**Background**
Restaurants lose staff time to carrying dishes between kitchen and tables. We want a delivery robot in the shape of a waitress holding one tray, on a wheeled base that follows a track in the floor. Staff load the tray and choose a table. The robot drives there, the guests take their dishes and send it home with a button. We plan 200 a year.

**Goals**
- Carry 7.5 kg on a tray floor of at least 400 x 280 mm, 800 to 1,050 mm above the ground. The surface under the food must come away for washing.
- Travel at 0.7 m/s or more.
- Work 8 hours on a charge, at 24 V and an average of 50 W, and recharge overnight.
- Notice obstacles 0.5 m ahead of the tray.
- When the emergency stop is pressed, halt within 0.3 m on a level floor, fully loaded.
- Let one person wheel it away when it is stopped or has run down.
- Let a worn drive be changed without taking the figure apart.

**Constraints**
- No more than 600 mm wide, 860 mm long and 1,650 mm high, so that it passes between tables; no more than 65 kg.
- Tiled indoor floors, sometimes wet, with door strips to 5 mm and short ramps to 1 in 12. It must hold still on the ramp without power.
- A hand leaning on the front edge of the loaded tray with 150 N must not topple it.
- It should withstand a sideways push of a fifth of its weight, 1.2 m above the floor.
- Spilled drinks and daily wiping.
- The track is a magnetic strip 30 mm wide; the tables are marked by 13.56 MHz tags.

**Design reasoning**

**What the dining room does to a tall figure with a tray**

The payload weighs 74 N. I budget 50 kg for the robot, which may grow to 55 kg. Three cases size it:
- Ramp: 57.5 kg x 9.81 / 12 = 47 N of thrust.
- Leaning hand: with a 2.5 kg tray, 98 N x 0.305 m + 150 N x 0.48 m = 102 N m about the body's axis.
- Side push: stability depends on track width against height.

**1. Drive wheels amidships, castors at the corners**

Two driven wheels stand 420 mm apart on the body's axis, with four castors around them. The robot turns on the spot, and the tray's corner sweeps about 535 mm. With the drive at the rear castors' line, 214 mm back, it would sweep about 730 mm between the chairs. The castors are bought, with 50 mm wheels. Larger ones would have to stand further in to swing inside the skirt.

**2. Sprung drive wheels**

Six rigid wheels would lift the drive off the floor whenever a castor climbs a strip. Each drive therefore hangs on a trailing arm of 3.42 mm steel, pivoted 110 mm ahead of the axle. It drops 5° (10 mm) and rises 2.5° (5 mm) between rubber buffers.

The spring gives 96 N at a lever of 126 mm, so 96 x 126 / 110 = 110 N at the wheel. The drive's own weight brings that to about 140 N.

The pivot sits only 36 mm above the floor. Braking then takes 36/110, a third of the braking force, off the tyre's load. A pivot at the chassis' underside, 70 mm up, would take nearly two thirds.

**3. Motors in line, wheels over their bearings**

Each motor with gearhead, brake and encoder is 132 mm long; two fit end to end with 34 mm between them. Each gives 2.4 N m rated and 5 N m peak, and is held to 106 rpm for the sake of the stop. On 127 mm tyres that is 0.7 m/s, 76 N rated and 157 N peak.

A wheel on the gearhead's shaft would load the gearhead. Instead a jaw coupling drives a 12 mm axle in two 6201 bearings. The hub is dished over the housing, so the tyre's centre lies 1 mm from the middle of the outer bearing.

The arm's leg is an open fork. With the tray, both skirt halves, the side strap, the wheel and four screws off, and the motor unplugged, motor and housing drop out below.

**4. Batteries that answer the tray**

Two 12 V, 22 Ah lead-acid blocks hold 528 Wh; the shift needs 50 W x 8 h = 400 Wh. They weigh 12.8 kg and stand 177 mm behind the axle: 126 N x 0.177 m = 22 N m, nearly the same as the payload's 74 N x 0.305 m. Lighter cells would need ballast there. The chassis is 6.35 mm steel plate, which puts weight near the floor and takes the threads.

Two skids hang 7 mm off the floor ahead of the castors. When someone leans hard on the tray, the robot pitches about 7° and lands on them.

**5. Steel bones, thin skin**

A load-bearing shell would have to carry the 102 N m through its seams. I put two welded frames inside, bolted together at the waist: two posts below, and above them a mast with a bent tube in each arm. A hand at the tray's corner puts about 100 N m on one 22.2 x 2 mm arm tube; over its section modulus of 590 mm³ that is 170 N/mm², against 355 for its S355 steel. Its welds to the S235 mast are still to be worked out. The arms are fixed, since guests take the dishes themselves.

**6. Formed halves**

Injection tools for a skirt nearly 900 mm tall make no sense at 200 a year. The shells are vacuum-formed ABS, 2.5 to 3.5 mm thick, in halves, with 3° of draft on all but the round head. Head, torso and arms are bonded over ribs astride the seams, then filled and painted. The skirt's halves stay separate for service. The torso's belt laps 10 mm over the skirt, so spills drip off outside.

**7. A tray in layers**

An aluminium deck sits sunk in a welded band, on four rubber cushions. A ribbed ABS top lies loose in the band and lifts out for the sink; its floor is 451 x 311 mm. Below, an ABS base closes the tray and carries two range sensors and the return buttons.

**8. Stopping, and being pushed**

Spring-applied brakes act when power fails: 0.12 N m x 25 = 3 N m per wheel, 94 N together. The emergency stop cuts the drives and the brake coils but leaves the controller on. A separate button on the back, while it is held, feeds the coils from the batteries through breaker and fuses alone. The logic cuts off at 22 V to leave charge for that.

Three ultrasonic heads look out at 240 mm height and two infrared sensors at 880 mm. Motor current above 2.5 A counts as a collision.

**9. Leads**

Bundles of leads run up both frame posts to screen, buttons and head, with branches down the arms to sealed connectors under the tray. Motor leads bow to follow the suspension. The head's lead parts at an M12 plug in the neck.

**How the pieces are made**
- Shells, visor and tray top: vacuum forming. The tools are raised, so each shell's inside follows the tool.
- Ribs, formers and tray base: routed ABS plate, with corners rounded for the cutter.
- Plates, decks, brackets, swing arms and tray metal: laser-cut and bent.
- Frame: sawn and bent tube, welded, then painted.
- Axles, housings, hubs and pillars: turned. Pivot blocks: milled.
- Collar, grilles, badge and visor lugs: printed. Button housings: moulded. Tyres: moulded into grooves and holes in the hubs.

**Order of assembly**
1. Castors, skids, floor sensors and pivot blocks onto the chassis.
2. Swing arms, drives, wheels, springs.
3. Lower pillars, side straps, middle deck with driver boards, guide bolts.
4. Batteries and cover, upper pillars, top deck with main board and switchgear.
5. Lower frame; then the upper body, bonded and painted aside with its leads inside.
6. Rear skirt half, then the front half with its sensors plugged in.
7. Head, tray, hatch.

For service the tray comes off first, since the skirt's top edge would catch on it, then the front skirt half, then the rear one. Each half swings out 3° at the hem and drops from under the belt.

**Against the brief**
- Payload: met; tray and 7.5 kg put 98 N x 305 mm / 2 / 590 mm³ = 25 N/mm² on each arm tube, against 355.
- Tray: met; 451 x 311 mm, about 927 mm high, with a loose top.
- Speed: met on new tyres only, 0.705 m/s at the drivers' limit of 106 rpm; 1 mm off their diameter makes it 0.699 m/s. The limit must follow the tyres' wear.
- Run time: to be tested. A shift takes 76 % of the rated charge of new batteries; the 22 V cut-off and ageing eat into the rest. At what age the blocks must be changed is still to be worked out.
- Overnight charge: 400 Wh / 24 V / 3 A = 5.6 h plus the final stage; to be tested.
- Obstacles: missed for some table tops, else to be tested. The ultrasonic heads reach about 1 m past the tray, but thin chair legs reflect little, and a table top can lie between their height and that of the infrared sensors. Nothing looks above the tray, and there is no bumper. Range sensors must be added for these gaps, and contact edges, wired into the stop circuit, along the fronts of the tray and of the skirt's foot. Still to be worked out are places from which the sensors see past forearms and dishes, and the way of the edges' leads.
- Stop: to be tested. 14.3 J / 94 N = 0.15 m; on wet tile at a friction of 0.3, about 0.19 m. Each 0.05 s that the brakes take to bite adds 0.035 m. Down a ramp it takes over 0.3 m, and about 0.5 m in the wet. At 55 kg plus payload and 125 rpm, which is 0.83 m/s, the wet stop would take 0.28 m and leave the brakes 0.02 s. The drivers therefore hold the robot to 0.7 m/s, for 0.20 m, which leaves the brakes about 0.13 s.
- Wheeling away: missed with dead batteries, else to be tested. One hand must hold the release button, and the force that turns the gearheads backwards is not known; dead batteries leave the brakes on. The brakes need a hand release, with a spring-back grip on the figure's back. How its cables run there from the motors, which move with the suspension, is still to be worked out.
- Drive change: met, with the robot raised on blocks and tray and skirt off; the figure stays whole, provided that the brakes' hand release unhooks at the motors.
- Size: met; 544 mm over the tray's handles now and at most 600 mm over the widened skirt, 775 mm long with 85 mm left for the tray's contact edge, 1,500 mm high.
- Mass: 50 to 55 kg expected, to be weighed.
- Ramp: met; 47 N against 76 N rated thrust and 94 N of brake, of which wet tile at a friction of 0.3 still passes about 76 N.
- Strip of 5 mm: missed from a standstill on wet tile, else to be tested. The loaded front castors carry about 190 N and need 0.75 of it, 143 N of the 157 N peak. That needs a dry floor, and extra mass would use up the margin. For wet tile, stiffer springs must shift load from the castors to the drive wheels; how much the leaning hand allows is to be worked out. Until then the robot takes strips with a run: loaded, it carries 14 J at 0.7 m/s, and to rise 5 mm takes 57.5 kg x 9.81 x 5 mm = 2.8 J. What the bump costs in speed and in spilled drinks is to be tested. If a strip halts it, the robot pushes on for two seconds at full current if its sensors see nothing. An unseen obstacle would get that push too, so the controller allows it only at strips announced by a floor tag on either side. An obstacle that goes unseen there still gets it, so the contact edges must cut this push too.
- Leaning hand: about 225 N topples it over the skids, by estimate; to be tested. Around 110 N already lifts the rear castors; at 150 N the tray tilts and the drive wheels lose load, so whether dishes slide or the robot rolls must be tested too.
- Side push: missed. 210 mm of half track / 1,200 mm = 17.5 % of its weight at best, not 20 %. The skirt leaves no room for the 480 mm track that this would take. Rigid side skids must stand more than 240 mm from the middle, in a skirt widened to at most 600 mm; the heel on the springs decides how far. The model doesn't yet have the side skids, the wider skirt, the brakes' hand release, the stiffer springs, the added range sensors or the contact edges, and it must not be released without them.
- Spills and wiping: belt lap; to be tested, also with the cleaners that will touch paint and ABS. The 6201 wheel bearings are ordered with rubber seals on both sides (2RS), since nothing else keeps water out of them.
- Track and tags: to be tested. The 16-point magnetic sensor and the 13.56 MHz reader hang 26 mm above the floor; that this suits the 30 mm strip and the tags must be checked against their data sheets.

design.py (build123d, millimetres) builds the pieces and their assembly, and ends with product, the parts list, where each made piece names the folder of its shop programs. Its other words: bodies: what moves as one, the first standing still; joins: how the copies of a body hold; joints: a tree, each at 0 in the pose drawn; stops: copies that meet at the end of a range; rolls: how it runs on the floor; springs: their two ends; cables: drawn only; order: each copy with the way it comes from, and how far; show: about six seconds of the product at work; along: threaded on before the wire is fixed; carries: the load of its use; yearly: how many are made in a year; spec: the ratings, loads, sizes and flows of such a product; drives: what moves each axis; tools: tool points with their payload. Part 1 of 4:

FILE: design.py
"""Restaurant delivery robot: a fixed waitress figure with one tray, on a track-guided base with two sprung drive wheels."""

import functools
import math
from bisect import bisect
from itertools import accumulate

from build123d import *

BOTTOM = (Align.CENTER, Align.CENTER, Align.MIN)
TOP = (Align.CENTER, Align.CENTER, Align.MAX)
SIDES = (1, -1)  # the robot faces -y, so +x is its left
EDGE_BREAK = 0.3  # on the cut edges of the tray's band and of the chassis

DRAFT = 3
FOOT = 8  # how far a skin runs on under its parting, down to the forming table
BOND, SEAM = 0.1, 0.08  # bond line; by how much a trimmed edge stands back from the middle of its seam
FLAT_PLUS = 0.1  # room over the flat lands. The shells' inside lies on the tool; their wall is drawn at its mean thickness
SKIRT_WALL, TORSO_WALL, ARM_WALL, HEAD_WALL, VISOR_WALL, HATCH_WALL, BADGE_T = 3.5, 3, 2.5, 3, 2, 2.5, 2.2
HEM_Z, BELT_Z, WAIST_Z, TORSO_TOP = 30, 908, 935, 1214
BELT_LAP = 10  # the belt is the torso's foot, and hangs over the skirt's neck: what runs down the chest drips off outside
SKIRT_TOP, THROAT_Z = BELT_Z + BELT_LAP, WAIST_Z + 4
SKIRT_GAP = 1  # between the skirt's halves, which come off for service
SKIRT_SWING = 3  # to come off, a half swings out at the hem by this angle, and drops from under the belt
ARMHOLE_X, ARM_X, ELBOW_Z = 135, 176, 930
ARMHOLE_CUT, ARMHOLE_CUTS = 50, ((1060, 3), (1087, 10), (1114, 18))  # height and depth of the cuts that take the feather edge off, under the arm

# Height, half width, depth and fullness (2 is an ellipse) of the front, the same of the rear. Depths
SKIRT = (
    (12, 250, 233, 3.3, 278, 4), (25, 258, 241, 3.3, 286, 4), (48, 264.5, 247.5, 3.3, 292, 4), (100, 268, 250, 3.3, 295, 4),
    (140, 264.5, 246, 3.2, 294.5, 3.8), (205, 254, 237, 3, 289, 3.4), (290, 236, 220, 2.8, 272, 3), (385, 215, 199, 2.7, 245, 2.75),
    (485, 194, 176, 2.6, 216, 2.6), (580, 174, 154, 2.5, 187, 2.5), (675, 152, 130, 2.4, 156, 2.4), (745, 133, 111, 2.3, 130, 2.3),
    (800, 116, 96, 2.3, 106, 2.3), (855, 101.5, 82.5, 2.3, 84, 2.3), (885, 98, 79, 2.3, 79, 2.3), (895, 98, 79, 2.3, 79, 2.3), (930, 98, 79, 2.3, 79, 2.3),
)
# Height, half width, depth and fullness of the chest, the same of the back; the belt is the swell at the foot. Widths over ARMHOLE_X shape the armhole. The back
TORSO = (
    (896, 104, 85, 2.3, 85, 2.3), (908, 104, 85, 2.3, 85, 2.3), (918, 103, 84, 2.3, 84, 2.3), (927, 99, 80, 2.3, 78, 2.3),
    (936, 95.5, 76.5, 2.3, 72.5, 2.3), (943, 95.5, 76.5, 2.3, 72.5, 2.3), (975, 110, 85, 2.5, 80, 2.7), (1005, 127, 96, 2.7, 85, 3.1),
    (1028, 136, 104, 2.9, 87, 3.4), (1052, 139.5, 110, 3, 88, 3.65), (1076, 140, 113, 3.1, 88, 3.8), (1100, 142, 107, 3, 88, 3.6),
    (1130, 147, 96, 2.9, 86, 3.25), (1158, 161, 81, 2.6, 78, 2.7), (1175, 173.5, 68, 2.35, 68, 2.35), (1187, 164, 58, 2.3, 58, 2.3),
    (1196, 133, 49, 1.8, 49, 1.8), (1204, 86, 41, 1.9, 41, 1.9), (1211, 52, 35, 2, 35, 2), (1220, 33, 29, 2, 29, 2),
)
BACK_FLAT = 74  # land for the screen and the buttons
# Height, inner edge, outer edge, depth, fullness
UPPER_ARM = (
    (916, 141, 211, 36, 2.2), (945, 141, 211, 36, 2.2), (985, 140, 211, 38, 2.2), (1020, 136, 211, 40, 2.2),
    (1050, 112, 211, 44, 2.2), (1090, 110.5, 212, 49, 2.3), (1128, 101, 213, 52, 2.3), (1158, 91.5, 208, 51, 2.3),
    (1175, 68, 197, 45, 2.2), (1187, 64, 176, 34.5, 2.1), (1196, 55, 133, 26, 2), (1201, 50, 104, 21.5, 2),
)
# From the elbow seam to the finger tips: (y, z) of the lower edge, (y, z) of the upper edge, half width, fullness
FOREARM = (
    (36, 944, -36, 944, 35, 2.2), (36, 920, -36, 924, 35, 2.2), (37, 880, -38, 909, 35, 2.2), (24, 838, -46, 900, 35, 2.2),
    (-20, 818, -60, 897, 35, 2.2), (-85, 822, -95, 896, 35, 2.2), (-160, 835, -160, 896, 33, 2.2), (-235, 849, -235, 896, 28, 2.3),
    (-295, 857, -295, 896, 24, 2.4), (-335, 858, -335, 896, 26, 2.4), (-375, 858, -375, 896, 33, 2.3), (-410, 859, -410, 896, 35, 2.3),
    (-436, 862, -436, 895, 30, 2.3), (-453, 865, -453, 893, 18, 2.3), (-461, 867, -461, 892, 6, 2.3), (-464, 868, -464, 891, -2, 2.3),
)
HEAD_Z, HEAD_R, NECK_Z, NECK_R, NECK_GROOVE = 1367, 133, 1231, 45, 3
FACE_TILT, FACE_AT, FACE_EDGE, VISOR_R = 8, 63, 4, 113.5  # the flat behind the visor: tipped up, its distance from the head's centre, its edge radius
MAGNET_D, MAGNET_H, MAGNET_R, VISOR_LUG_W = 8, 5, 97, 24  # four pairs hold the visor with about 70 N
COLLAR_H, COLLAR_BAND, COLLAR_FLARE, COLLAR_FOOT_R, COLLAR_BORE = 45, 8, 12, 52, 24  # it flares under an upright band; the neck's plug passes its bore
COLLAR_R, COLLAR_SCREW_Z, COLLAR_SCREW_SEAT, COLLAR_SCREWS = 49, 1221.5, 24, (35, 90, 145)  # the screws stand at the back
BADGE_Z, BADGE_W, BADGE_H, BADGE_POINT = 1144, 80, 62, 22
SONAR_Z, SONAR_X, SONAR_NUT_GAPS = 240, (-115, 0, 115), (0.6, 0.3, 0.6)
GRILLE_Y, GRILLE_Z, GRILLE_W, GRILLE_H, GRILLE_T, GRILLE_POST_D, GRILLE_POST_L = -48, 208, 72, 104, 3, 7, 6.5
SPEAKER_W, SPEAKER_PITCH, SPEAKER_FLANGE, SPEAKER_DEEP, SPEAKER_HOLE = 52, 42, 0.8, 32, 44
HATCH_Z, HATCH_W, HATCH_H, HATCH_R, HATCH_LAP = 385, 170, 144, 20, 18
PAD_D, HATCH_PAD_GAP = 16, 0.2
HATCH_SCREWS = [(i * (HATCH_W + HATCH_LAP) / 2, HATCH_Z + j * (HATCH_H / 2 - HATCH_R)) for i in SIDES for j in SIDES]
SOCKET_AT, SOCKET_GAP = (45, 345), 0.2  # in the hatch
FIX_Y, FIX_Z, FIX_ANGLE, BELT_FIX_Z, FIX_HOLE = 24, 97, 3.7, 885, 8.5  # three M6 screws hold each half of the skirt
FIX_GRIP, FIX_HEAD_GAPS = SKIRT_WALL + 0.3, (0.08, 0.08, 0.45)
SCREEN_Z, SCREEN_CUT, SCREEN_SCREWS, SCREEN_DEEP, SCREEN_SEAT = 1082, (160, 100), (178, 80), 20, 4  # 7 inch panel
BUTTON_Z, STOP_X, RELEASE_X, POWER_X = 992, -40, 4, 40  # on the back
RING_T, RIB_W, RIB_FROM, RIB_TO = 8, 14, 120, SKIRT_TOP - 2  # ABS plate bonded in the shells
BACKING_W, RIB_GAP, RELIEF_R = 10, 1, 4  # ribs behind the bonded seams; between a rib's end and the next piece; round corners for the router
SHOULDER_RIB_X, ARMPIT_Z, HEAD_RIB_Z, CROOK_END_Y = 56, 1035, 1246, -188  # where they end or turn
WAIST_OPENING, WAIST_SCREWS = (132, 80, 25), ((78, 0), (-78, 0), (0, -49))

# ---- Tray
TRAY_Y, TRAY_W, TRAY_D, TRAY_R = -305, 490, 350, 15
TRAY_Z, TRAY_BASE_T, BAND_H, BAND_T, TRAY_T = 898, 4, 25, 3.04, 2.28
TRAY_POST_L, LINER_PLAY = 20, 0.6  # the deck is sunk in the band, and the top lies loose in it, to be lifted out and washed
TRAY_DECK_Z, BAND_TOP = TRAY_Z + TRAY_BASE_T + TRAY_POST_L, TRAY_Z + TRAY_BASE_T + BAND_H
LINER_T, RIM_H, RIM_W, RIM_SLOPE = 2, 12, 16, 10
RIB_PITCH, RIB_COUNT, RIB_FOOT, RIB_H, RIB_SLOPE = 22, 19, 17, 2.6, 50  # the ribs are hollow, and two of them cover the deck's screws
TRAY_POSTS = [(x, y) for x in (-130, 0, 130) for y in (-150, 150)] + [(-222, 0), (222, 0)]
HANDLE_L, HANDLE_OUT, HANDLE_H, HANDLE_T, HANDLE_R = 150, 27, 12, 4.76, 9.5
CUSHION_Y, CUSHION_D, CUSHION_H, CUSHION_TAP = (-200, -400), 15, 15, 4
CONNECTOR_D, CONNECTOR_L, CONNECTOR_DROP, CLIP_W = 10, 50, 7, 14  # each of the tray's leads parts in a clip under the tray
CUSHIONS = [(s * ARM_X, y - TRAY_Y) for s in SIDES for y in CUSHION_Y]
RANGER_X, RANGER_Y, RANGER_Z, RANGER_TAB_T, RANGER_TAB_W, RANGER_TAB_L, RANGER_TAB_R = 71, -452, 880, 2.28, 28, 26, 8
RANGER_SCREWS = [(x, 17) for x in (-6, 6)]
POD_X, POD_Y, POD_W, POD_L, POD_H, POD_WALL, POD_DRAFT, POD_SCREW_PITCH = 229, -436, 28, 64, 21, 2, 1, 48

# ---- Chassis and decks
CHASSIS_Z, CHASSIS_T, CHASSIS_GAP = 70, 6.35, 3  # steel plate; its edge follows the skirt, and backs it against a knock
FLOOR_Z = CHASSIS_Z + CHASSIS_T
DRIVE_WELLS = ((14, 150, 76), (144, 280, 140))  # x from, x to, length: for the motor; for housing and wheel, open to the side
CASTORS = [(s * x, y) for x, y in ((140, -172), (155, 214)) for s in SIDES]  # their wheels swing 6 clear of the hem
CASTOR_D, CASTOR_W, CASTOR_TRAIL, CASTOR_PLATE, CASTOR_PITCH, CASTOR_T = 50, 20, 18, 60, 48, 2
CASTOR_SCREWS = [(x + i * CASTOR_PITCH / 2, y + j * CASTOR_PITCH / 2) for x, y in CASTORS for i in SIDES for j in SIDES]
# Two skids ahead of the castors land at 7 degrees of pitch, far short of the balance point; they clear the foot of a ramp of 1 in 10
SKID_X, SKID_Y, SKID_Z, SKID_L, SKID_T, SKID_BEND_R, SKID_FLANGE, SKID_NOSE = 76, -193, 7, 70, 4.76, 5, 36, (14, 10)
SKID_SCREWS = [(-25, s * 25) for s in SIDES]
STRAP_T, STRAP_BEND_R, STRAP_X, STRAP_W, STRAP_L, TAB_W, TAB_END = 3.42, 4, 242.5, 22, 198, 22, 10
STRAP_NOTCH_R, STRAP_NOTCH_DEEP = 18, 15
STRAP_SCREWS = [(0, s * y) for s in SIDES for y in (78, 90)]
BELT_TAB_W, BELT_FOOT = 20, 19
PILLAR_X, PILLAR_Y, PILLAR_L, PILLAR_AF, PILLAR_STUD, PILLAR_TAP = 176, 100, 100, 15.875, 19, 20
PILLARS = [(i * PILLAR_X, j * PILLAR_Y) for i in SIDES for j in SIDES]
DECK_T, DECK_W, DECK_D, DECK_R = 1.9, 392, 240, 20
MID_DECK_Z = FLOOR_Z + PILLAR_L
TOP_DECK_Z = MID_DECK_Z + DECK_T + PILLAR_L
GROMMET_HOLE, MID_GROMMETS, TOP_GROMMETS = 25, ((52, 0), (-52, 0), (0, -98)), ((112, -50), (-112, -50))
LEAD_HOLE = (0, -98)
FLOOR_SENSOR_Y, FLOOR_SENSOR_Z, FLOOR_SENSOR_PITCH = (-140, -65), 42, 30  # the faces on which track sensor and tag reader hang
HANGER_T, HANGER_W, HANGER_H, HANGER_L, HANGER_SCREWS = 2.28, 70, 40, 26, ((25, 17), (-25, 17))
BATTERY, BATTERY_Y, BATTERY_POLES = (77, 181, 167), 177, (22, 76)  # far back, against the loaded tray
BATTERY_PLAY, FOAM, FOAM_FITTED = 1.5, (68, 20, 6), 4  # by how much a case may vary; foam tape, squeezed by a third
BRACE_T, BRACE_X, BRACE_W, BRACE_FOOT, BRACE_TAB, BRACE_SCREW_X, BRACE_SCREW_PITCH = 3.42, BATTERY[0] + 0.1, 70, 29, 32, 20, 52
COVER_T, COVER_W, COVER_LIP = 2.66, 72, 26
RAIL_Y, RAIL_L, RAIL_SCREW_X, RAIL_H, RAIL_T = 70, 160, 70, 7.5, 1  # top-hat rail to IEC 60715, 35 x 7.5
FUSE_X, BREAKER_X, RELAY_X, BLOCK_X, MODULE_W, MODULE_L, MODULE_POLE_Z = -54, -30, 0, 30, 17.8, 80, 24

# ---- Drive units. z runs along the axle, outward from the gearhead's face.
WHEEL_D, WHEEL_W, WHEEL_FROM, TYRE_T = 127, 38, 42, 7
RIM_GROOVE_W, RIM_GROOVE_DEEP, RIM_GROOVE_PITCH, RIM_PEGS, RIM_PEG_D, RIM_PEG_L = 5, 1.5, 22, 6, 8, 2  # the tyre fills two grooves and six blind holes, which lock it sideways and round
AXLE_Z, MOTOR_X = WHEEL_D / 2, 149
MOTOR_W, GEARHEAD_L, MOTOR_L, BRAKE_L, ENCODER_L, MOTOR_PCD, MOTOR_BOSS_D, MOTOR_BOSS_H, MOTOR_PLUG_Z = 60, 32, 78, 14, 8, 70, 30, 3, -97  # 60 mm gearhead
SHAFT_D, SHAFT_L, SHAFT_FLAT = 8, 19, 7
COUPLING_D, COUPLING_Z, COUPLING_L, COUPLING_HUB = 25, 8, 30, 11
FLANGE_D, FLANGE_T, HOUSING_D, HOUSING_L, HOUSING_BORE = 82, 8, 38, 71, 27.5
BEARING_D, BEARING_BORE, BEARING_W, SPACER_L, BEARING_Z = 32, 12, 10, 6, 41  # 6201 bearings
CIRCLIP_Z, CIRCLIP_GROOVE_D, CIRCLIP_GROOVE_W = BEARING_Z + 2 * BEARING_W + SPACER_L, 33.7, 1.3  # DIN 472 32 x 1.2
INNER_SPACER, OUTER_SPACER = (17, 12.1), (31.9, 27.5)
HUB_Z, HUB_L, HUB_D, HUB_WEB, RIM_T, HUB_HOLES = CIRCLIP_Z + SPACER_L, 12, 28, 7, 6, (6, 66, 18)
AXLE_FROM, AXLE_COLLAR, AXLE_THREAD_L, AXLE_PLAY = COUPLING_Z + COUPLING_L - COUPLING_HUB, (17, 2), 16, 0.01
WHEEL_WASHER = (21, 8.4, 4)
KEY_W, KEY_L, KEY_SEAT, KEY_TOP = 4, 10, 2.5, 7.8  # DIN 6885 4 x 4
SWING_T, SWING_BEND_R, SWING_X, SWING_TOP, SWING_TAIL, SWING_RIM, SWING_LEDGE = 3.42, 4, MOTOR_X + FLANGE_T, 120, 84, 18, 4  # the ledge takes the cheek's weld
SWING_DROP, SWING_RISE = 5, 2.5  # degrees: the wheel drops 10 into a dip, and meets its buffer after 5, so that the robot heels little
# The pivot hangs low under the chassis: a tyre loses only a third of its braking force from its load
PIVOT_X, PIVOT_Y, PIVOT_Z, PIVOT_D, PIVOT_EAR = 130, -110, 36, 8, 13
PIVOT_SPAN = 2 * (SWING_X - PIVOT_X)
ARM_SLOT_W, ARM_SLOT_FROM, ARM_SLOTS = 8, PIVOT_Y - 20, ((SWING_X + SWING_T / 2, 90), (SWING_X - PIVOT_SPAN - SWING_T / 2, -69))  # in the chassis, for leg and cheek: x, rear end
BUSH_D, BUSH_L, BUSH_FLANGE = 12, 12, (16, 2)
BLOCK, BLOCK_SCREWS, BLOCK_DOWELS = (PIVOT_SPAN - 4.8, 2 * PIVOT_EAR, 45), ((8, 0), (-8, 0)), ((18, 0), (-18, 0))
BLOCK_TAP, BLOCK_DRILL, DOWEL_DEEP = 16, 18, 8
DOWEL_BORE, DOWEL_SLOT = 4.02, (5, 4.04)  # for ISO 2338 4 m6: the bore places the block, and the slot squares it whatever the dowels' distance
PIN_HEAD, PIN_GROOVE, PIN_END, PIN_PLAY = (12, 3), (6, 0.8), 3, 0.04  # groove for a DIN 6799 6 clip
PIN_GRIP = PIVOT_SPAN + 2 * SWING_T + 0.6
SPRING_Y, SPRING_D, SPRING_WIRE, SPRING_COILS, SPRING_FREE = 16, 30, 3, 7, 65
GUIDE_Y, GUIDE_D, GUIDE_L, GUIDE_THREAD, GUIDE_TAP, BUFFER_D, BUFFER_BORE, BUFFER_T = 64, 10, 80, 13, 15, 23, 10.3, 6
GUIDE_SLOT_W, GUIDE_SWEEP = 12, (-8, 5.5)  # the bolt's way along its slot in the arm
GUIDE_POST_L = PILLAR_L + DECK_T - GUIDE_L
SEAT_D, SEAT_T, SEAT_SPIGOT, CUP_H, CUP_BORE, CUP_PLUG, CUP_HOLE, SLEEVE_L, SLEEVE_BORE = 31, 2, 23, 5, 17, 21, 21.3, 38.7, GUIDE_D + 1
SPRING_Z = SWING_TOP + SWING_T + SEAT_T
SPRING_L = MID_DECK_Z - SEAT_T - SPRING_Z

# ---- Frames
BOX_W, BOX_WALL, MAST_WALL, BOX_R, PLATE_T = 25.4, 1.5, 2, 3, 6.35
FOOT_Z, FOOT_W, FOOT_L, CROSS_L = TOP_DECK_Z + DECK_T, 40, 232, 368
POST_X, POST_Z = 30, FOOT_Z + PLATE_T + BOX_W
POST_L = WAIST_Z - PLATE_T - POST_Z
WAIST_PLATE, TRUNK_X, TRUNK_HOLE, MAST_PLATE, MAST_BOLTS = (178, 134), 55, 18, 76, (52, 56)
TRUNKS, WAIST_BORE = [(s * TRUNK_X, 0) for s in SIDES], 19.5  # the mast's bush passes the bore, and snaps behind the mast plate
WIRE, LEAD, BUNDLE, TIE_Z = 2.9, 4, 2.9, (570, 850)  # single wires, sheathed leads of two to four cores, half their spacing in a bundle; cable ties
MAST_Z, NECK_HUB_Z, NECK_HUB_D, NECK_HUB_L, NECK_HUB_BORE = WAIST_Z + PLATE_T, 1210, 37.6, 18, 16
NECK_PITCH, NECK_SOCKET_TAIL, NECK_SOCKET_PINS, NECK_SOCKET_H, NECK_PLUG_IN, NECK_PLUG_L = 1.5, 15, 19, 4, 9, 40  # M12 connector to IEC 61076-2-101; its socket screws into the hub, M16 x 1.5
TUBE_D, TUBE_WALL, TUBE_BEND_R, SHOULDER_Z, WRIST_Z, TUBE_END_Y = 22.225, 2, 40, 1150, 877, -415
BOSS_D, BOSS_PIN, BOSS_TOP = 12, (7.9, 4), TRAY_DECK_Z - TRAY_T - CUSHION_H
BOSS_L = BOSS_TOP - WRIST_Z - TUBE_D / 2
PLUG_HOLE = 13  # passes a lead with its plug on: JST XH of three pins, 11.4 across corners
WRIST_HOLE, FORMER_HOLE = (-305, WRIST_Z, PLUG_HOLE), (15, 16, PLUG_HOLE)  # ways for the tray's leads, one on each side of the tube

# ---- Boards: size, screws, and where the sockets stand
BOARD_T, STANDOFF_L = 1.6, 10
MAIN_Y, MAIN_BOARD, MAIN_SCREWS = -66, (170, 90), [(x, y) for x in (-80, 0, 80) for y in (-40, 40)]
MAIN_PLUGS = {
    "right ranger": (-68, 38), "right return": (-57, 38), "charger": (-44, 38), "supply": (-30, 38), "power": (-17, 38),
    "eyes": (12, 38), "relay": (24, 38), "stop": (34, 38), "screen": (46, 38), "left return": (58, 38), "left ranger": (69, 38),
    "right speaker": (-66, -38), "right sonar": (-48, -38), "tags": (-30, -38), "middle sonar": (-14, -38), "track": (16, -38), "left sonar": (48, -38), "left speaker": (66, -38),
    "right drive": (-78, 2), "left drive": (78, 2), "release": (-22, -20),
}
DRIVER_X, DRIVER_Y, DRIVER_BOARD, DRIVER_PITCH = 68, -58, (90, 66), (80, 56)
DRIVER_PLUGS = {"supply": (-28, 24), "motor": (16, 24), "encoder": (20, -26), "control": (-16, -26)}
EYE_BOARD, EYE_PITCH, EYE_PLUG, EYE_HOLE = (140, 56), (130, 46), (0, -20), (0, -50, PLUG_HOLE)


def fair(rows):
    """A natural spline through the rows: gives the row at any share of the way along them."""
    steps = [max(abs(v - u) for u, v in zip(a, b)) for a, b in zip(rows, rows[1:])]
    knots, bends = [0, *accumulate(steps)], [[0.0] * len(rows[0]) for _ in rows]
    for _ in range(30):
        for k, (h, g) in enumerate(zip(steps, steps[1:]), 1):
            bends[k] = [(6 * ((c - b) / g - (b - a) / h) - h * p - g * q) / (2 * (h + g)) for a, b, c, p, q in zip(*rows[k - 1:k + 2], bends[k - 1], bends[k + 1])]

    def row(share):
        k = min(max(bisect(knots, share * knots[-1]) - 1, 0), len(steps) - 1)
        t, h = (share * knots[-1] - knots[k]) / steps[k], steps[k]
        return [a + (b - a) * t - h * h / 6 * t * (1 - t) * ((2 - t) * p + (1 + t) * q) for a, b, p, q in zip(rows[k], rows[k + 1], bends[k], bends[k + 1])]

    return row


def arch(row, share, count):
    """One section of a half skin, standing on the forming table: evenly spaced points, each with its tangent."""
    x0, y0, x1, y1, depth, n = row(share)
    half = math.hypot(x1 - x0, y1 - y0) / 2
    ux, uy = (x1 - x0) / (2 * half), (y1 - y0) / (2 * half)
    run = [b - a for a, b in zip(row(share - 0.02), row(share + 0.02))]
    lean = [math.tan(math.radians(DRAFT)) * min(math.hypot(*run[k:k + 2]) / abs(run[k] * uy - run[k + 1] * ux), 4) for k in (0, 2)]

    def point(t):
        c, s = -math.cos(t), math.sin(t)
        r = (abs(c) ** n + abs(s) ** n) ** (-1 / n)
        z = (depth + FOOT) * r * s - FOOT
        u = r * c * (half - z * (lean[0] * (1 - r * c) + lean[1] * (1 + r * c)) / 2)
        return (x0 + x1) / 2 + u * ux, (y0 + y1) / 2 + u * uy, z

    fine = [point(k * math.pi / 240) for k in range(241)]
    way = [0, *accumulate(math.dist(a, b) for a, b in zip(fine, fine[1:]))]
    spots = [(min(bisect(way, s := way[-1] * k / (count - 1)) - 1, 239), s) for k in range(count)]
    turns = [(i + (s - way[i]) / (way[i + 1] - way[i])) * math.pi / 240 for i, s in spots]
    return [(Vector(point(t)), Vector(point(t + 1e-4)) - Vector(point(t - 1e-4))) for t in turns]


@functools.cache
def lattice(rows, along=72, across=33):
    """Points on a half skin, each with its outward normal. A row is (x0, y0, x1, y1, depth, fullness)."""
    row, out = fair(rows), []
    for k in range(along):
        here, behind, ahead = (arch(row, k / (along - 1) + d, across) for d in (0, -1e-3, 1e-3))
        out.append([(p, t.cross(b[0] - a[0]).normalized()) for (p, t), a, b in zip(here, behind, ahead)])
    side = math.copysign(1, out[along // 2][across // 2][1].Z)
    return [[(p, n * side) for p, n in line] for line in out]


@functools.cache
def body(rows, inset=0.0):
    """The solid under a half skin, or under the surface that lies inset inside it. It parts on z = 0, and its open ends slope down to the table."""
    floor = -FOOT - 0.2 * inset
    grid = [[p - n * inset for p, n in line] for line in lattice(rows)]
    grid = [[Vector(p.X, p.Y, floor) if k in (0, len(line) - 1) else p for k, p in enumerate(line)] for line in grid]
    spline = lambda line: Edge.make_spline(line, parameters=list(range(len(line))))
    faces = Shell.make_loft([Wire([spline(line)]) for line in grid]).faces()
    toes = []
    for line, inner in ((grid[0], grid[1]), (grid[-1], grid[-2])):
        out = (line[-1] - line[0]).cross(Vector(0, 0, 1)).normalized()
        out *= math.copysign(1, out.dot(line[len(line) // 2] - inner[len(line) // 2]))
        toes.append(spline([Vector(p.X, p.Y, floor) + out * (0.3 * (p.Z - floor)) for p in line]))
        faces.append(Face.make_surface_from_curves(spline(line), toes[-1]))
    rims = faces[0].edges().sort_by(lambda e: (e @ 0.5).Z)[:2]
    return Solid(Shell([*faces, Face(Wire([*rims, *toes]))])).fix()


def upright(table, depth, fullness):
    """Level rows, centred on x = 0, from those two columns of a table."""
    return tuple((-r[1], r[0], r[1], r[0], r[depth], r[fullness]) for r in table)


SKIRT_FRONT_ROWS, SKIRT_REAR_ROWS = upright(SKIRT, 2, 3), upright(SKIRT, 4, 5)
CHEST_ROWS, BACK_ROWS = upright(TORSO, 2, 3), upright(TORSO, 4, 5)
UPPER_ARM_ROWS = tuple((inner, z, outer, z, depth, n) for z, inner, outer, depth, n in UPPER_ARM)
FRONT, REAR = Plane.XZ.location, Rot(0, 0, 180) * Plane.XZ.location  # from the forming table to the robot


def aim(at, way, x=None):
    """The place at that point whose z points that way."""
    return Plane(at, x_dir=x, z_dir=way).location


def grid(pitch, x=0, y=0):
    return [(x + i * pitch[0] / 2, y + j * pitch[1] / 2) for i in SIDES for j in SIDES]


def trim(x0, x1, y0, y1, z0=0):
    """What is kept of a formed sheet: all above the parting, between these limits."""
    return Solid.make_box(x1 - x0 - 2 * SEAM, y1 - y0 - 2 * SEAM, 400, Plane((x0 + SEAM, y0 + SEAM, z0 + SEAM)))


def seat(rows, x, y, inset=0.0, z=400, way=(0, 0, -1)):
    """The tangent plane where a line from outside meets a skin, with its y pointing up the robot."""
    point, normal = body(rows, inset).find_intersection_points(Axis((x, y, z), way))[0]
    return Plane(point, x_dir=Vector(0, 1, 0).cross(normal), z_dir=normal)


def inside_edge(rows, inset, height):
    """Points (x, depth) round the inside of a half shell at that height, from parting to parting."""
    line = body(rows, inset).faces().sort_by(SortBy.AREA)[-1].intersect(Plane.XZ.offset(-height)).edges()[0]
    line = line.split(Plane.XY.offset(line.length / 100)).edges()[0]
    return sorted(((p := line @ (k / 32)).X, p.Z) for k in range(33))


def lining(front, rear, wall, heights):
    """The outline of a plate that lies between two heights inside a front and a rear half."""
    halves = [min((inside_edge(rows, wall + BOND, z) for z in heights), key=lambda line: line[-1][0] + max(d for _, d in line)) for rows in (front, rear)]
    return Face(Wire([Edge.make_spline([Vector(x, -d) for x, d in halves[0]] + [Vector(x, d) for x, d in halves[1][::-1]], periodic=True)]))


def spaced(edge, step):
    count = round(edge.length / step)
    return [Vector((p := edge @ (k / count)).X, p.Y) for k in range(count + 1)]


def seam_points(rows, wall, keep, step=5):
    """Points along the inside of a half shell, where a rib's edge meets it."""
    lines = body(rows, wall + BOND).faces().sort_by(SortBy.AREA)[-1].intersect(Plane.XY.offset(RING_T / 2)).edges()
    return [p for line in lines for p in spaced(line, step) if keep(p)]


def strip(points, width):
    """The face between a curve through these points and one that runs width to its left."""
    near = [(points[max(k - 1, 0)], points[min(k + 1, len(points) - 1)]) for k in range(len(points))]
    beside = [p + Vector(0, 0, width).cross((b - a).normalized()) for p, (a, b) in zip(points, near)]
    return Face(Wire([Edge.make_spline(points), Edge.make_line(points[-1], beside[-1]), Edge.make_spline(beside[::-1]), Edge.make_line(beside[0], points[0])]))


def folded(line, t, r):
    """The section of a sheet of thickness t, bent square along this centre line with inside radius r."""
    points = [Vector(p) for p in line]
    across = [Vector(0, 0, t / 2).cross((b - a).normalized()) for a, b in zip(points, points[1:])]
    shifts = [across[0], *(a + b for a, b in zip(across, across[1:])), across[-1]]
    face = Face(Wire.make_polygon([p + d for p, d in zip(points, shifts)] + [p - d for p, d in zip(points, shifts)][::-1]))
    for p, d, a, b in zip(points[1:], shifts[1:], across, across[1:]):
        turn = math.copysign(1, a.cross(b).Z)
        for corner, radius in ((p + d * turn, r), (p - d * turn, r + t)):
            face = face.fillet_2d(radius, [face.vertices().sort_by_distance(corner)[0]])
    return face


def turned(profile):
    """A piece revolved about z from its (diameter, z) outline."""
    with BuildPart() as piece:
        with BuildSketch(Plane.XZ):
            Polygon(*[(d / 2, z) for d, z in profile], align=None)
        revolve(axis=Axis.Z)
    return piece.part


def ring(outer, inner, length):
    with BuildPart() as piece:
        with BuildSketch():
            Circle(outer / 2)
            Circle(inner / 2, mode=Mode.SUBTRACT)
        extrude(amount=length)
    return piece.part


SONAR_SEATS = [seat(SKIRT_FRONT_ROWS, x, SONAR_Z) for x in SONAR_X]
GRILLE_SEATS = [seat(SKIRT_FRONT_ROWS, s * 400, GRILLE_Z, z=-GRILLE_Y, way=(-s, 0, 0)) for s in SIDES]
HATCH_SEATS = [seat(SKIRT_REAR_ROWS, x, z, -BOND - HATCH_WALL) for x, z in HATCH_SCREWS]
SOCKET_SEAT, BADGE_SEAT = seat(SKIRT_REAR_ROWS, *SOCKET_AT, -BOND - HATCH_WALL), seat(CHEST_ROWS, 0, BADGE_Z)
FIX_X = seat(SKIRT_FRONT_ROWS, 400, FIX_Z, z=FIX_Y, way=(-1, 0, 0)).origin.X
BELT_FIX_Y = seat(SKIRT_FRONT_ROWS, 0, BELT_FIX_Z).origin.Z
FIX_SEATS = [*(Plane(Pos(s * FIX_X, FIX_Z, FIX_Y) * Rot(0, s * (90 - FIX_ANGLE), 0)) for s in SIDES), Plane((0, BELT_FIX_Z, BELT_FIX_Y))]  # alike in both halves
ARMHOLE_SEATS = [Plane((s * ARMHOLE_X, z, depth), z_dir=(s, 0, 0)) for s in SIDES for z, depth in ARMHOLE_CUTS]
MAGNETS = PolarLocations(MAGNET_R, 4, 45).locations
FACE = Plane.XY.rotated((-FACE_TILT, 0, 0)).offset(FACE_AT)  # in the front half of the head


# ---------------------------------------------------------------- Shells; each half lies as on the forming table
def half_shell(rows, wall, *limits):
    with BuildPart() as shell:
        add(body(rows))
        add(trim(*limits), mode=Mode.INTERSECT)
        add(body(rows, wall), mode=Mode.SUBTRACT)
    return shell.part


def skirt_half(rows):
    with BuildPart() as skirt:
        add(half_shell(rows, SKIRT_WALL, -300, 300, HEM_Z, SKIRT_TOP, SKIRT_GAP / 2))
        with Locations(*FIX_SEATS):  # wide holes take up the tolerance of shell and frame
            Cylinder(FIX_HOLE / 2, 20, mode=Mode.SUBTRACT)
    return skirt.part


def make_skirt_front():
    with BuildPart() as skirt:
        add(skirt_half(SKIRT_FRONT_ROWS))
        with Locations(*SONAR_SEATS):
            Cylinder(18.5 / 2, 20, mode=Mode.SUBTRACT)  # M18 sensor barrels
        with Locations(*GRILLE_SEATS):
            Cylinder(SPEAKER_HOLE / 2, 20, mode=Mode.SUBTRACT)
            with GridLocations(SPEAKER_PITCH, SPEAKER_PITCH, 2, 2):
                Cylinder((GRILLE_POST_D + 1) / 2, 20, mode=Mode.SUBTRACT)
    return skirt.part


def make_skirt_rear():
    with BuildPart() as skirt:
        add(skirt_half(SKIRT_REAR_ROWS))
        with BuildSketch():
            with Locations((0, HATCH_Z)):
                RectangleRounded(HATCH_W, HATCH_H, HATCH_R)
        extrude(amount=300, mode=Mode.SUBTRACT)
        with Locations(*HATCH_SEATS):
            Cylinder(3.3 / 2, 20, mode=Mode.SUBTRACT)  # pilots for 4.2 tapping screws
    return skirt.part


def make_hatch():
    with BuildPart() as hatch:
        with BuildSketch():
            with Locations((0, HATCH_Z)):
                RectangleRounded(HATCH_W + 2 * HATCH_LAP, HATCH_H + 2 * HATCH_LAP, HATCH_R)
        extrude(amount=300)
        add(body(SKIRT_REAR_ROWS, -BOND - HATCH_WALL), mode=Mode.INTERSECT)
        add(body(SKIRT_REAR_ROWS, -BOND), mode=Mode.SUBTRACT)
        with Locations(*HATCH_SEATS):
            Cylinder(5 / 2, 20, mode=Mode.SUBTRACT)
        with Locations(SOCKET_SEAT):
            Cylinder(16.5 / 2, 20, mode=Mode.SUBTRACT)  # GX16 socket, for panels to 3 thick
    return hatch.part


def make_screw_pad():  # behind the skin, for the grip of the hatch's and the screen's screws
    return ring(PAD_D, 3.3, RING_T)


def make_seam_rib():  # bonded in the front half; the rear half laps over it
    heights = [RIB_FROM + (RIB_TO - RIB_FROM) * k / 36 for k in range(37)]
    edge = [min(seat(rows, 400, z, SKIRT_WALL + BOND, RING_T / 2, (-1, 0, 0)).origin.X for rows in (SKIRT_FRONT_ROWS, SKIRT_REAR_ROWS)) for z in heights]
    with BuildPart() as rib:
        with BuildSketch():
            with BuildLine():
                outer = Spline(*zip(edge, heights))
                inner = Spline(*[(x - RIB_W, z) for x, z in zip(edge, heights)])
                Line(outer @ 0, inner @ 0)
                Line(outer @ 1, inner @ 1)
            make_face()
        extrude(amount=RING_T / 2, both=True)
    return rib.part


def grille(side):
    skin = GRILLE_SEATS[SIDES.index(side)].to_local_coords(body(SKIRT_FRONT_ROWS, -BOND))
    with BuildPart() as plate:
        with BuildSketch(Plane.XY.offset(GRILLE_T)):
            RectangleRounded(GRILLE_W, GRILLE_H, 8)
        extrude(amount=-15)
        chamfer(plate.edges().group_by(Axis.Z)[-1], 0.8)
        add(skin, mode=Mode.SUBTRACT)
        with BuildSketch(Plane.XY.offset(GRILLE_T)):
            with GridLocations(0, 6, 1, 5):
                SlotOverall(SPEAKER_HOLE, 3)
            with GridLocations(0, 36, 1, 2):
                SlotOverall(SPEAKER_HOLE - 18, 3)
        extrude(amount=-15, mode=Mode.SUBTRACT)
        with Locations(*[(x, y, -GRILLE_POST_L) for x, y in grid((SPEAKER_PITCH, SPEAKER_PITCH))]):
            Cylinder(GRILLE_POST_D / 2, GRILLE_POST_L + 1, align=BOTTOM)
            Cylinder(2.4 / 2, GRILLE_POST_L + 1.5, align=BOTTOM, mode=Mode.SUBTRACT)  # pilots for 2.9 tapping screws
    return plate.part


def make_grille_left():
    return grille(1)


def make_grille_right():
    return grille(-1)


def make_torso_front():
    with BuildPart() as torso:
        add(half_shell(CHEST_ROWS, TORSO_WALL, -ARMHOLE_X, ARMHOLE_X, BELT_Z, TORSO_TOP))
        with Locations(*ARMHOLE_SEATS):
            Cylinder(ARMHOLE_CUT / 2, 20, mode=Mode.SUBTRACT)
    return torso.part


def back_body(inset=0):
    return body(BACK_ROWS, inset) - Solid.make_box(400, 400, 100, Plane((-200, THROAT_Z, BACK_FLAT - inset)))


def make_torso_rear():
    with BuildPart() as torso:
        add(back_body())
        add(trim(-ARMHOLE_X, ARMHOLE_X, BELT_Z, TORSO_TOP), mode=Mode.INTERSECT)
        add(back_body(TORSO_WALL), mode=Mode.SUBTRACT)
        with Locations(*ARMHOLE_SEATS):
            Cylinder(ARMHOLE_CUT / 2, 20, mode=Mode.SUBTRACT)
        with BuildSketch(Plane.XY.offset(BACK_FLAT)):
            with Locations((0, SCREEN_Z)):
                RectangleRounded(*SCREEN_CUT, 4)
                with GridLocations(*SCREEN_SCREWS, 2, 2):
                    Circle(3.3 / 2)  # pilots for 4.2 tapping screws
            with Locations((STOP_X, BUTTON_Z)):
                Circle(22.5 / 2)  # 22 mm emergency stop
            with Locations((POWER_X, BUTTON_Z), (RELEASE_X, BUTTON_Z)):
                Circle(19.5 / 2)  # 19 mm buttons for the power and for the brakes' release
        extrude(amount=-10, mode=Mode.SUBTRACT)
    return torso.part


def make_waist_ring():
    with BuildPart() as frame:
        with BuildSketch():
            add(lining(CHEST_ROWS, BACK_ROWS, TORSO_WALL, [THROAT_Z]))
            RectangleRounded(*WAIST_OPENING, mode=Mode.SUBTRACT)
            with Locations(*WAIST_SCREWS):
                Circle(6 / 2, mode=Mode.SUBTRACT)  # M5 heat-set inserts
        extrude(amount=RING_T)
    return frame.part


def make_badge():
    skin = BADGE_SEAT.to_local_coords(body(CHEST_ROWS, -BOND))
    x, y = BADGE_W / 2, BADGE_H / 2
    with BuildPart() as badge:
        with BuildSketch(Plane.XY.offset(BOND + BADGE_T)) as shield:
            Polygon((-x, y), (-x, BADGE_POINT - y), (0, -y), (x, BADGE_POINT - y), (x, y), align=None)
            fillet(shield.vertices().group_by(Axis.Y)[-1], 2)
            fillet(shield.vertices().filter_by(lambda v: v.Y < 0), 14)
        extrude(amount=-10)
        add(skin, mode=Mode.SUBTRACT)
    return badge.part


def mirrored(part):
    with BuildPart() as other:
        add(part)
        mirror(about=Plane.YZ, mode=Mode.REPLACE)
    return other.part


def make_upper_arm_a():
    """The front of the left arm, and the back of the right one."""
    return half_shell(UPPER_ARM_ROWS, ARM_WALL, ARMHOLE_X, 300, ELBOW_Z, 1300)


def make_upper_arm_b():
    return mirrored(make_upper_arm_a())


def make_forearm_a():
    """The left half of either forearm, with its elbow and its hand."""
    with BuildPart() as arm:
        add(half_shell(FOREARM, ARM_WALL, -500, 100, 700, ELBOW_Z))
        with Locations(*[aim((y, WRIST_Z, 0), (0, 1, 0)) for y in CUSHION_Y]):
            Cylinder(BOSS_D / 2 + 1, 30, align=BOTTOM, mode=Mode.SUBTRACT)
        with Locations(WRIST_HOLE[:2]):
            Cylinder(WRIST_HOLE[2] / 2, 50, align=BOTTOM, mode=Mode.SUBTRACT)
    return arm.part


def make_forearm_b():
    return mirrored(make_forearm_a())


def make_elbow_former():
    above = lining(UPPER_ARM_ROWS, UPPER_ARM_ROWS, ARM_WALL, (ELBOW_Z, ELBOW_Z + RING_T / 2))
    below = lining(FOREARM, FOREARM, ARM_WALL, (ELBOW_Z, ELBOW_Z - RING_T / 2))
    with BuildPart() as former:
        with BuildSketch():
            add(Pos(-ARM_X, 0) * above)
            add(Rot(0, 0, 90) * below, mode=Mode.INTERSECT)
            with Locations((0, -25)):
                SlotCenterToCenter(50, TUBE_D + 2 * BOND, rotation=90, mode=Mode.SUBTRACT)
            with Locations(*[(s * FORMER_HOLE[0], FORMER_HOLE[1]) for s in SIDES]):
                Circle(FORMER_HOLE[2] / 2, mode=Mode.SUBTRACT)
        extrude(amount=RING_T / 2, both=True)
    return former.part


# Ribs and formers stand astride the bonded seams: both halves close on them and are bonded to their edge
ABOVE_ELBOW, BELOW_ELBOW = (ELBOW_Z + s * (RING_T / 2 + RIB_GAP) for s in SIDES)


def backing(points):
    with BuildPart() as rib:
        with BuildSketch():
            add(strip(points, BACKING_W))
        extrude(amount=RING_T / 2, both=True)
    return rib.part


def make_shoulder_rib():
    """From the elbow up the outside of the arm, and over the shoulder to the neck."""
    arm = seam_points(UPPER_ARM_ROWS, ARM_WALL, lambda p: p.Y > ABOVE_ELBOW and p.X > (ARMHOLE_X + RING_T if p.Y > SHOULDER_Z else ARM_X))
    torso = seam_points(BACK_ROWS, TORSO_WALL, lambda p: p.Y > SHOULDER_Z and SHOULDER_RIB_X < p.X < ARMHOLE_X)
    return backing(sorted(arm, key=lambda p: p.Y) + sorted(torso, key=lambda p: p.Y))


def make_armpit_rib():
    """From the waist up the torso's side, over the armhole's edge and down the inside of the arm."""
    torso = seam_points(BACK_ROWS, TORSO_WALL, lambda p: p.X > 0 and WAIST_Z + RING_T + RIB_GAP < p.Y < ARMPIT_Z - 3 * RELIEF_R)
    arm = seam_points(UPPER_ARM_ROWS, ARM_WALL, lambda p: p.X < ARM_X and ABOVE_ELBOW < p.Y < ARMPIT_Z - 4 * RELIEF_R)
    turn = [Vector(ARMHOLE_X, ARMPIT_Z) + Vector(RELIEF_R + 1, 0).rotate(Axis.Z, angle) for angle in range(170, 0, -20)]
    return backing(sorted(torso, key=lambda p: p.Y) + turn + sorted(arm, key=lambda p: -p.Y))


def make_shoulder_former():
    """An arch under the armhole's seam, bonded to the arm and its tube. The torso closes on it, and its notch holds the shoulder rib."""
    skins = [(rows, TORSO_WALL, x) for rows in (CHEST_ROWS, BACK_ROWS) for x in (ARMHOLE_X - RING_T / 2, ARMHOLE_X)] + [(UPPER_ARM_ROWS, ARM_WALL, x) for x in (ARMHOLE_X, ARMHOLE_X + RING_T / 2)]
    half = []
    for angle in range(-30, 90, 8):
        way = Vector(1, 0).rotate(Axis.Z, angle)
        hits = [(p - Vector(x, SHOULDER_Z)).dot(Vector(0, way.Y, way.X)) for rows, wall, x in skins for p, _ in body(rows, wall + BOND).find_intersection_points(Axis((x, SHOULDER_Z, 0), (0, way.Y, way.X)))]
        half.append(way * min(far for far in hits if far > TUBE_D))
    with BuildPart() as former:
        with BuildSketch():
            with BuildLine():
                arch_line = Spline(*half, *[(-p.X, p.Y) for p in half[::-1]])
                Line(arch_line @ 1, arch_line @ 0)
            make_face()
            with Locations((0, -25)):
                SlotCenterToCenter(50, TUBE_D + 2 * BOND, rotation=90, mode=Mode.SUBTRACT)
            with Locations((0, half[-1].Y)):
                SlotCenterToCenter(2 * (BACKING_W + RIB_GAP), RING_T + 2 * BOND, rotation=90, mode=Mode.SUBTRACT)
        extrude(amount=RING_T / 2, both=True)
    return former.part


def forearm_seam(keep):
    """From the back of the elbow along the underside, round the finger tips and back along the top."""
    points = seam_points(FOREARM, ARM_WALL, lambda p: p.Y < BELOW_ELBOW and keep(p), 4)
    return points if points[0].X > points[-1].X else points[::-1]


def make_forearm_keel():
    """Backs the lower seam and the finger tips. It lies against the tube from wrist to end, so that the shell follows the tube."""
    under_tube, end = WRIST_Z - TUBE_D / 2 - BOND, TUBE_END_Y - RELIEF_R
    edge = forearm_seam(lambda p: p.X > 0 or p.Y < WRIST_Z or p.X < end)
    inside = [a + Vector(0, 0, -BACKING_W).cross((b - a).normalized()) for a, b in zip(edge, edge[1:]) if a.X > 0 or a.Y < under_tube - BACKING_W - RIB_GAP]
    with BuildPart() as keel:
        with BuildSketch():
            with BuildLine():
                outer, inner = Spline(*edge), Spline(*inside)
                Line(outer @ 0, inner @ 0)
                land = Polyline(inner @ 1, (inside[-1].X - BACKING_W, under_tube), (edge[-1].X + RELIEF_R, under_tube))
                corner = RadiusArc(land @ 1, (edge[-1].X, under_tube + RELIEF_R), RELIEF_R)
                Line(corner @ 1, outer @ 1)
            make_face()
        extrude(amount=RING_T / 2, both=True)
    return keel.part


def make_crook_rib():
    """Backs the upper seam from the elbow until the tray covers it."""
    edge = forearm_seam(lambda p: CROOK_END_Y < p.X < 0 and p.Y > WRIST_Z)
    with BuildPart() as rib:
        with BuildSketch():
            add(strip(edge, BACKING_W - 2))
            with Locations((0, WRIST_Z + TUBE_D / 2 + BOND)):
                Rectangle(-4 * CROOK_END_Y, TUBE_D, align=(Align.CENTER, Align.MAX), mode=Mode.SUBTRACT)
        extrude(amount=RING_T / 2, both=True)
    return rib.part


def head_body(inset=0, face=False, neck=NECK_GROOVE):
    """The helmet about its centre, with y up: a ball that runs into the chin's cone and a short neck."""
    chin = Vector(NECK_R, NECK_Z + 1 - HEAD_Z)
    turn = math.atan2(chin.X, -chin.Y) + math.acos(HEAD_R / chin.length)
    r, foot = HEAD_R - inset, NECK_Z - neck - HEAD_Z
    with BuildPart(mode=Mode.PRIVATE) as head:
        with BuildSketch() as outline:
            with BuildLine():
                ball = CenterArc((0, 0), r, math.degrees(turn) - 90, 180 - math.degrees(turn))
                throat = (NECK_R - inset, (ball @ 0).Y - ((ball @ 0).X - NECK_R + inset) * math.tan(turn))
                Polyline(ball @ 0, throat, (NECK_R - inset, foot), (0, foot), ball @ 1)
            make_face()
            fillet(outline.vertices().sort_by_distance(throat)[0], 2 + inset)
        revolve(axis=Axis.Y)
        if face:
            split(bisect_by=FACE.offset(-inset), keep=Keep.BOTTOM)
            fillet(head.faces().filter_by(GeomType.PLANE).sort_by(SortBy.AREA)[-1].edges(), FACE_EDGE - inset)
    return head.part


def head_half(face):
    outer, room = head_body(0, face), head_body(HEAD_WALL, face, 2 * NECK_GROOVE)
    with BuildPart() as half:
        add(outer)
        add(room, mode=Mode.SUBTRACT)
        split(bisect_by=Plane.XY.offset(SEAM))
    return half.part


def make_head_front():
    with BuildPart() as head:
        add(head_half(True))
        with BuildSketch(FACE):  # behind the visor
            with GridLocations(*EYE_PITCH, 2, 2):
                Circle(3.4 / 2)
            with Locations(EYE_HOLE[:2]):
                Circle(EYE_HOLE[2] / 2)
            with Locations(*MAGNETS):
                Circle((MAGNET_D + 0.1) / 2)
        extrude(amount=-10, mode=Mode.SUBTRACT)
    return head.part


def make_head_rear():
    return head_half(False)


def make_head_rib():  # behind the seam, from chin to crown
    lines = head_body(HEAD_WALL + BOND).intersect(Plane.XY.offset(RING_T / 2)).edges()
    points = [p for line in Wire.combine(lines) for p in spaced(line, 5) if p.X > RIB_GAP and p.Y > HEAD_RIB_Z - HEAD_Z]
    return backing(sorted(points, key=lambda p: p.Y))


VISOR_H = HEAD_R - FACE_AT
VISOR_BALL = (VISOR_R ** 2 + VISOR_H ** 2) / (2 * VISOR_H)


def make_visor():
    with BuildPart() as visor:
        with Locations((0, 0, VISOR_H - VISOR_BALL)):
            Sphere(VISOR_BALL)
            Sphere(VISOR_BALL - VISOR_WALL, mode=Mode.SUBTRACT)
        split(bisect_by=Plane.XY.offset(2 * SEAM))
    return visor.part


def make_visor_lug():
    """Holds a magnet, and takes the end of the head's magnet as a peg. It is bonded with the visor in place."""
    with BuildPart() as lug:
        with Locations((VISOR_LUG_W / 2 - 9, 0, 3 * FLAT_PLUS)):
            Box(VISOR_LUG_W + 1, VISOR_LUG_W, 2 * MAGNET_H - HEAD_WALL, align=BOTTOM)
        with Locations((-MAGNET_R, 0, VISOR_H - VISOR_BALL)):
            Sphere(VISOR_BALL - VISOR_WALL - BOND, rotation=(0, 0, 180), mode=Mode.INTERSECT)
        Cylinder((MAGNET_D + 0.3) / 2, 20, mode=Mode.SUBTRACT)
    return lug.part


COLLAR_SEATS = [aim((0, 0, COLLAR_SCREW_Z - NECK_Z), (math.cos(math.radians(a)), math.sin(math.radians(a)), 0)) for a in COLLAR_SCREWS]

def make_collar():
    shoulders = [Pos(0, 0, -NECK_Z) * place * (body(rows, -0.4) & Solid.make_box(140, 60, 81, Plane((-70, TORSO_TOP + 0.4 - 60, -1)))) for place, rows in ((FRONT, CHEST_ROWS), (REAR, BACK_ROWS))]
    with BuildPart() as collar:
        add(turned([(0, 0), (2 * COLLAR_R, 0), (2 * COLLAR_R, -COLLAR_BAND), (2 * COLLAR_FOOT_R, -COLLAR_BAND - COLLAR_FLARE), (2 * COLLAR_FOOT_R, -COLLAR_H), (0, -COLLAR_H)]))
        chamfer(collar.edges().group_by(Axis.Z)[-1], 0.8)
        for half in shoulders:
            add(half, mode=Mode.SUBTRACT)
        with BuildSketch():  # the head's neck stands in this groove
            Circle(NECK_R + 0.4)
            Circle(NECK_R - HEAD_WALL - 0.4, mode=Mode.SUBTRACT)
        extrude(amount=-NECK_GROOVE, mode=Mode.SUBTRACT)
        with Locations((0, 0, NECK_HUB_Z + NECK_HUB_L + BOND - NECK_Z)):
            Cylinder(NECK_HUB_D / 2 + 0.25, 30, align=TOP, mode=Mode.SUBTRACT)
        Cylinder(COLLAR_BORE / 2, 30, mode=Mode.SUBTRACT)
        with Locations(*COLLAR_SEATS):
            Cylinder(5.5 / 2, COLLAR_R, align=BOTTOM, mode=Mode.SUBTRACT)
            with Locations((0, 0, COLLAR_SCREW_SEAT)):
                Cylinder(9.2 / 2, COLLAR_R, align=BOTTOM, mode=Mode.SUBTRACT)
    return collar.part


# ---------------------------------------------------------------- Tray
def make_tray_band():
    """Half of the silver edge; the two halves meet behind the handles."""
    x, y = (TRAY_W - BAND_T) / 2, (TRAY_D - BAND_T) / 2
    with BuildPart() as band:
        extrude(folded([(-x, 0), (-x, -y), (x, -y), (x, 0)], BAND_T, TRAY_R - BAND_T), BAND_H - BOND, dir=(0, 0, 1))
    return band.part


def make_tray_deck():
    with BuildPart() as deck:
        with BuildSketch():
            RectangleRounded(TRAY_W - 2 * BAND_T - 0.4, TRAY_D - 2 * BAND_T - 0.4, TRAY_R - BAND_T - 0.2)
            with Locations(*CUSHIONS):
                Circle(4.5 / 2, mode=Mode.SUBTRACT)
            with Locations(*TRAY_POSTS):
                Circle(7.1 / 2, mode=Mode.SUBTRACT)  # M4 self-clinching standoffs
        extrude(amount=-TRAY_T)
    return deck.part


def make_tray_handle():
    x, y = HANDLE_OUT - HANDLE_T / 2, (HANDLE_L - HANDLE_T) / 2
    with BuildPart() as handle:
        extrude(folded([(0, -y), (x, -y), (x, y), (0, y)], HANDLE_T, HANDLE_R), HANDLE_H, dir=(0, 0, -1))
    return handle.part


def liner_body(inset, below):
    """All under the tray's top, or under the surface inset inside it: a floor with flat-topped ribs, inside a raised rim."""
    top, grow, slope = RIM_H - inset, inset / math.cos(math.radians(RIM_SLOPE)), math.tan(math.radians(RIM_SLOPE))
    edge, flank = BAND_T + LINER_PLAY, inset * math.tan(math.radians(90 - RIB_SLOPE) / 2)
    edges = [(edge + grow - below * slope, -below), (edge + grow + top * slope, top)]
    well = [(edge + RIM_W - grow - top * slope, top), (edge + RIM_W - grow - (LINER_T - inset) * slope, LINER_T - inset)]
    with BuildPart(mode=Mode.PRIVATE) as liner:
        for rows, mode in ((edges, Mode.ADD), (well, Mode.SUBTRACT)):
            for step, z in rows:
                with BuildSketch(Plane.XY.offset(z)):
                    RectangleRounded(TRAY_W - 2 * step, TRAY_D - 2 * step, TRAY_R - step if mode == Mode.ADD else 6 + well[1][0] - step + grow)
            loft(ruled=True, mode=mode)
        fillet(liner.edges().group_by(Axis.Z)[-1], LINER_T + 0.5 - inset)
        with BuildSketch(Plane.XY.offset(LINER_T - inset)):
            with GridLocations(RIB_PITCH, 0, RIB_COUNT, 1):
                SlotOverall(TRAY_D - 2 * RIM_W - 24 - 2 * flank, RIB_FOOT - 2 * flank, rotation=90)
        extrude(amount=RIB_H, taper=RIB_SLOPE)
    return liner.part


def make_tray_top():
    outer, room = liner_body(0, 0), liner_body(LINER_T, 1)
    with BuildPart() as top:
        add(outer)
        add(room, mode=Mode.SUBTRACT)
    return top.part


RANGER_HOLES = [(s * RANGER_X + x, RANGER_Y - TRAY_Y + y) for s in SIDES for x, y in RANGER_SCREWS]
POD_HOLES = [(s * POD_X, POD_Y - TRAY_Y + j * POD_SCREW_PITCH / 2) for s in SIDES for j in SIDES]


def make_tray_base():
    with BuildPart() as base:
        with BuildSketch():
            RectangleRounded(TRAY_W - 1, TRAY_D - 1, TRAY_R - 0.5)
            with Locations(*CUSHIONS):
                Circle(CUSHION_D / 2 + 2, mode=Mode.SUBTRACT)
            with Locations(*TRAY_POSTS):
                Circle(4.5 / 2, mode=Mode.SUBTRACT)
            with Locations(*RANGER_HOLES, *POD_HOLES):
                Circle(3.4 / 2, mode=Mode.SUBTRACT)
        extrude(amount=TRAY_BASE_T)
    return base.part


def make_ranger_bracket():
    t, drop = RANGER_TAB_T, TRAY_Z - RANGER_Z
    with BuildPart() as bracket:
        extrude(Plane.YZ * folded([(t / 2, -drop - RANGER_TAB_W / 2), (t / 2, -t / 2), (RANGER_TAB_L, -t / 2)], t, t), RANGER_TAB_W / 2, both=True)
        fillet(bracket.edges().filter_by(Axis.Y).group_by(Axis.Z)[0], RANGER_TAB_R)
        with Locations(aim((0, 0, -drop), (0, 1, 0))):
            Cylinder(18.3 / 2, 10, mode=Mode.SUBTRACT)  # M18 sensor barrel
        with Locations(*RANGER_SCREWS):
            Cylinder(3.4 / 2, 10, mode=Mode.SUBTRACT)
    return bracket.part


POD_BUTTON = Pos(POD_W / 2, 0, 0) * Rot(0, POD_DRAFT, 0) * aim((0, 0, 1 - POD_H / 2), (1, 0, 0), (0, 1, 0))
POD_HOLE, POD_NOTCH = aim(POD_BUTTON.position, (1, 0, 0)), ((-4.5, 0), (-4, -9), (4, -9), (4.5, 0))


def make_button_pod():
    with BuildPart() as pod:
        with BuildSketch():
            RectangleRounded(POD_W, POD_L, 4)
        extrude(amount=-POD_H, taper=POD_DRAFT)
        fillet(pod.edges().group_by(Axis.Z)[0], 2)
        with BuildSketch():
            RectangleRounded(POD_W - 2 * POD_WALL, POD_L - 2 * POD_WALL, 2)
        extrude(amount=POD_WALL - POD_H, taper=POD_DRAFT, mode=Mode.SUBTRACT)
        fillet(pod.edges().filter_by_position(Axis.Z, POD_WALL - POD_H - 0.01, POD_WALL - POD_H + 0.01).filter_by(lambda e: abs(e.center().X) < POD_W / 2 - POD_WALL and abs(e.center().Y) < POD_L / 2 - POD_WALL), 0.8)
        with GridLocations(0, POD_SCREW_PITCH, 1, 2):
            Cone(5.9 / 2, 5.5 / 2, POD_H - 1, align=TOP)
            Cone(2.15 / 2, 2.5 / 2, 10.5, align=TOP, mode=Mode.SUBTRACT)  # pilots for 2.9 tapping screws
        with Locations(POD_HOLE):
            Cone(12.3 / 2, 12.5 / 2, 6, mode=Mode.SUBTRACT)  # 12 mm push button
        with BuildSketch(Plane.YZ.offset(-POD_W / 2)):  # way for the lead
            Polygon(*POD_NOTCH, align=None)
        extrude(amount=2 * POD_WALL, mode=Mode.SUBTRACT)
    return pod.part


# ---------------------------------------------------------------- Chassis and decks
BLOCK_HOLES, DOWEL_HOLES = ([(s * PIVOT_X + x, PIVOT_Y + y) for s in SIDES for x, y in holes] for holes in (BLOCK_SCREWS, BLOCK_DOWELS))
GUIDES, SPRING_SEATS = ([(s * PIVOT_X, y) for s in SIDES] for y in (GUIDE_Y, SPRING_Y))
HANGER_HOLES = [(x, at + y) for at in FLOOR_SENSOR_Y for x, y in HANGER_SCREWS]
BRACE_HOLES = [(s * (BRACE_X + BRACE_SCREW_X), BATTERY_Y + j * BRACE_SCREW_PITCH / 2) for s in SIDES for j in SIDES]
STRAP_HOLES = [(s * STRAP_X + x, y) for s in SIDES for x, y in STRAP_SCREWS]
SKID_HOLES = [(s * (SKID_X + x), SKID_Y + y) for s in SIDES for x, y in SKID_SCREWS]
CHASSIS_TAPS = {5: HANGER_HOLES + BRACE_HOLES, 6: CASTOR_SCREWS + STRAP_HOLES + SKID_HOLES}
DRIVER_POSTS = [p for s in SIDES for p in grid(DRIVER_PITCH, s * DRIVER_X, DRIVER_Y)]
MAIN_POSTS = [(x, MAIN_Y + y) for x, y in MAIN_SCREWS]
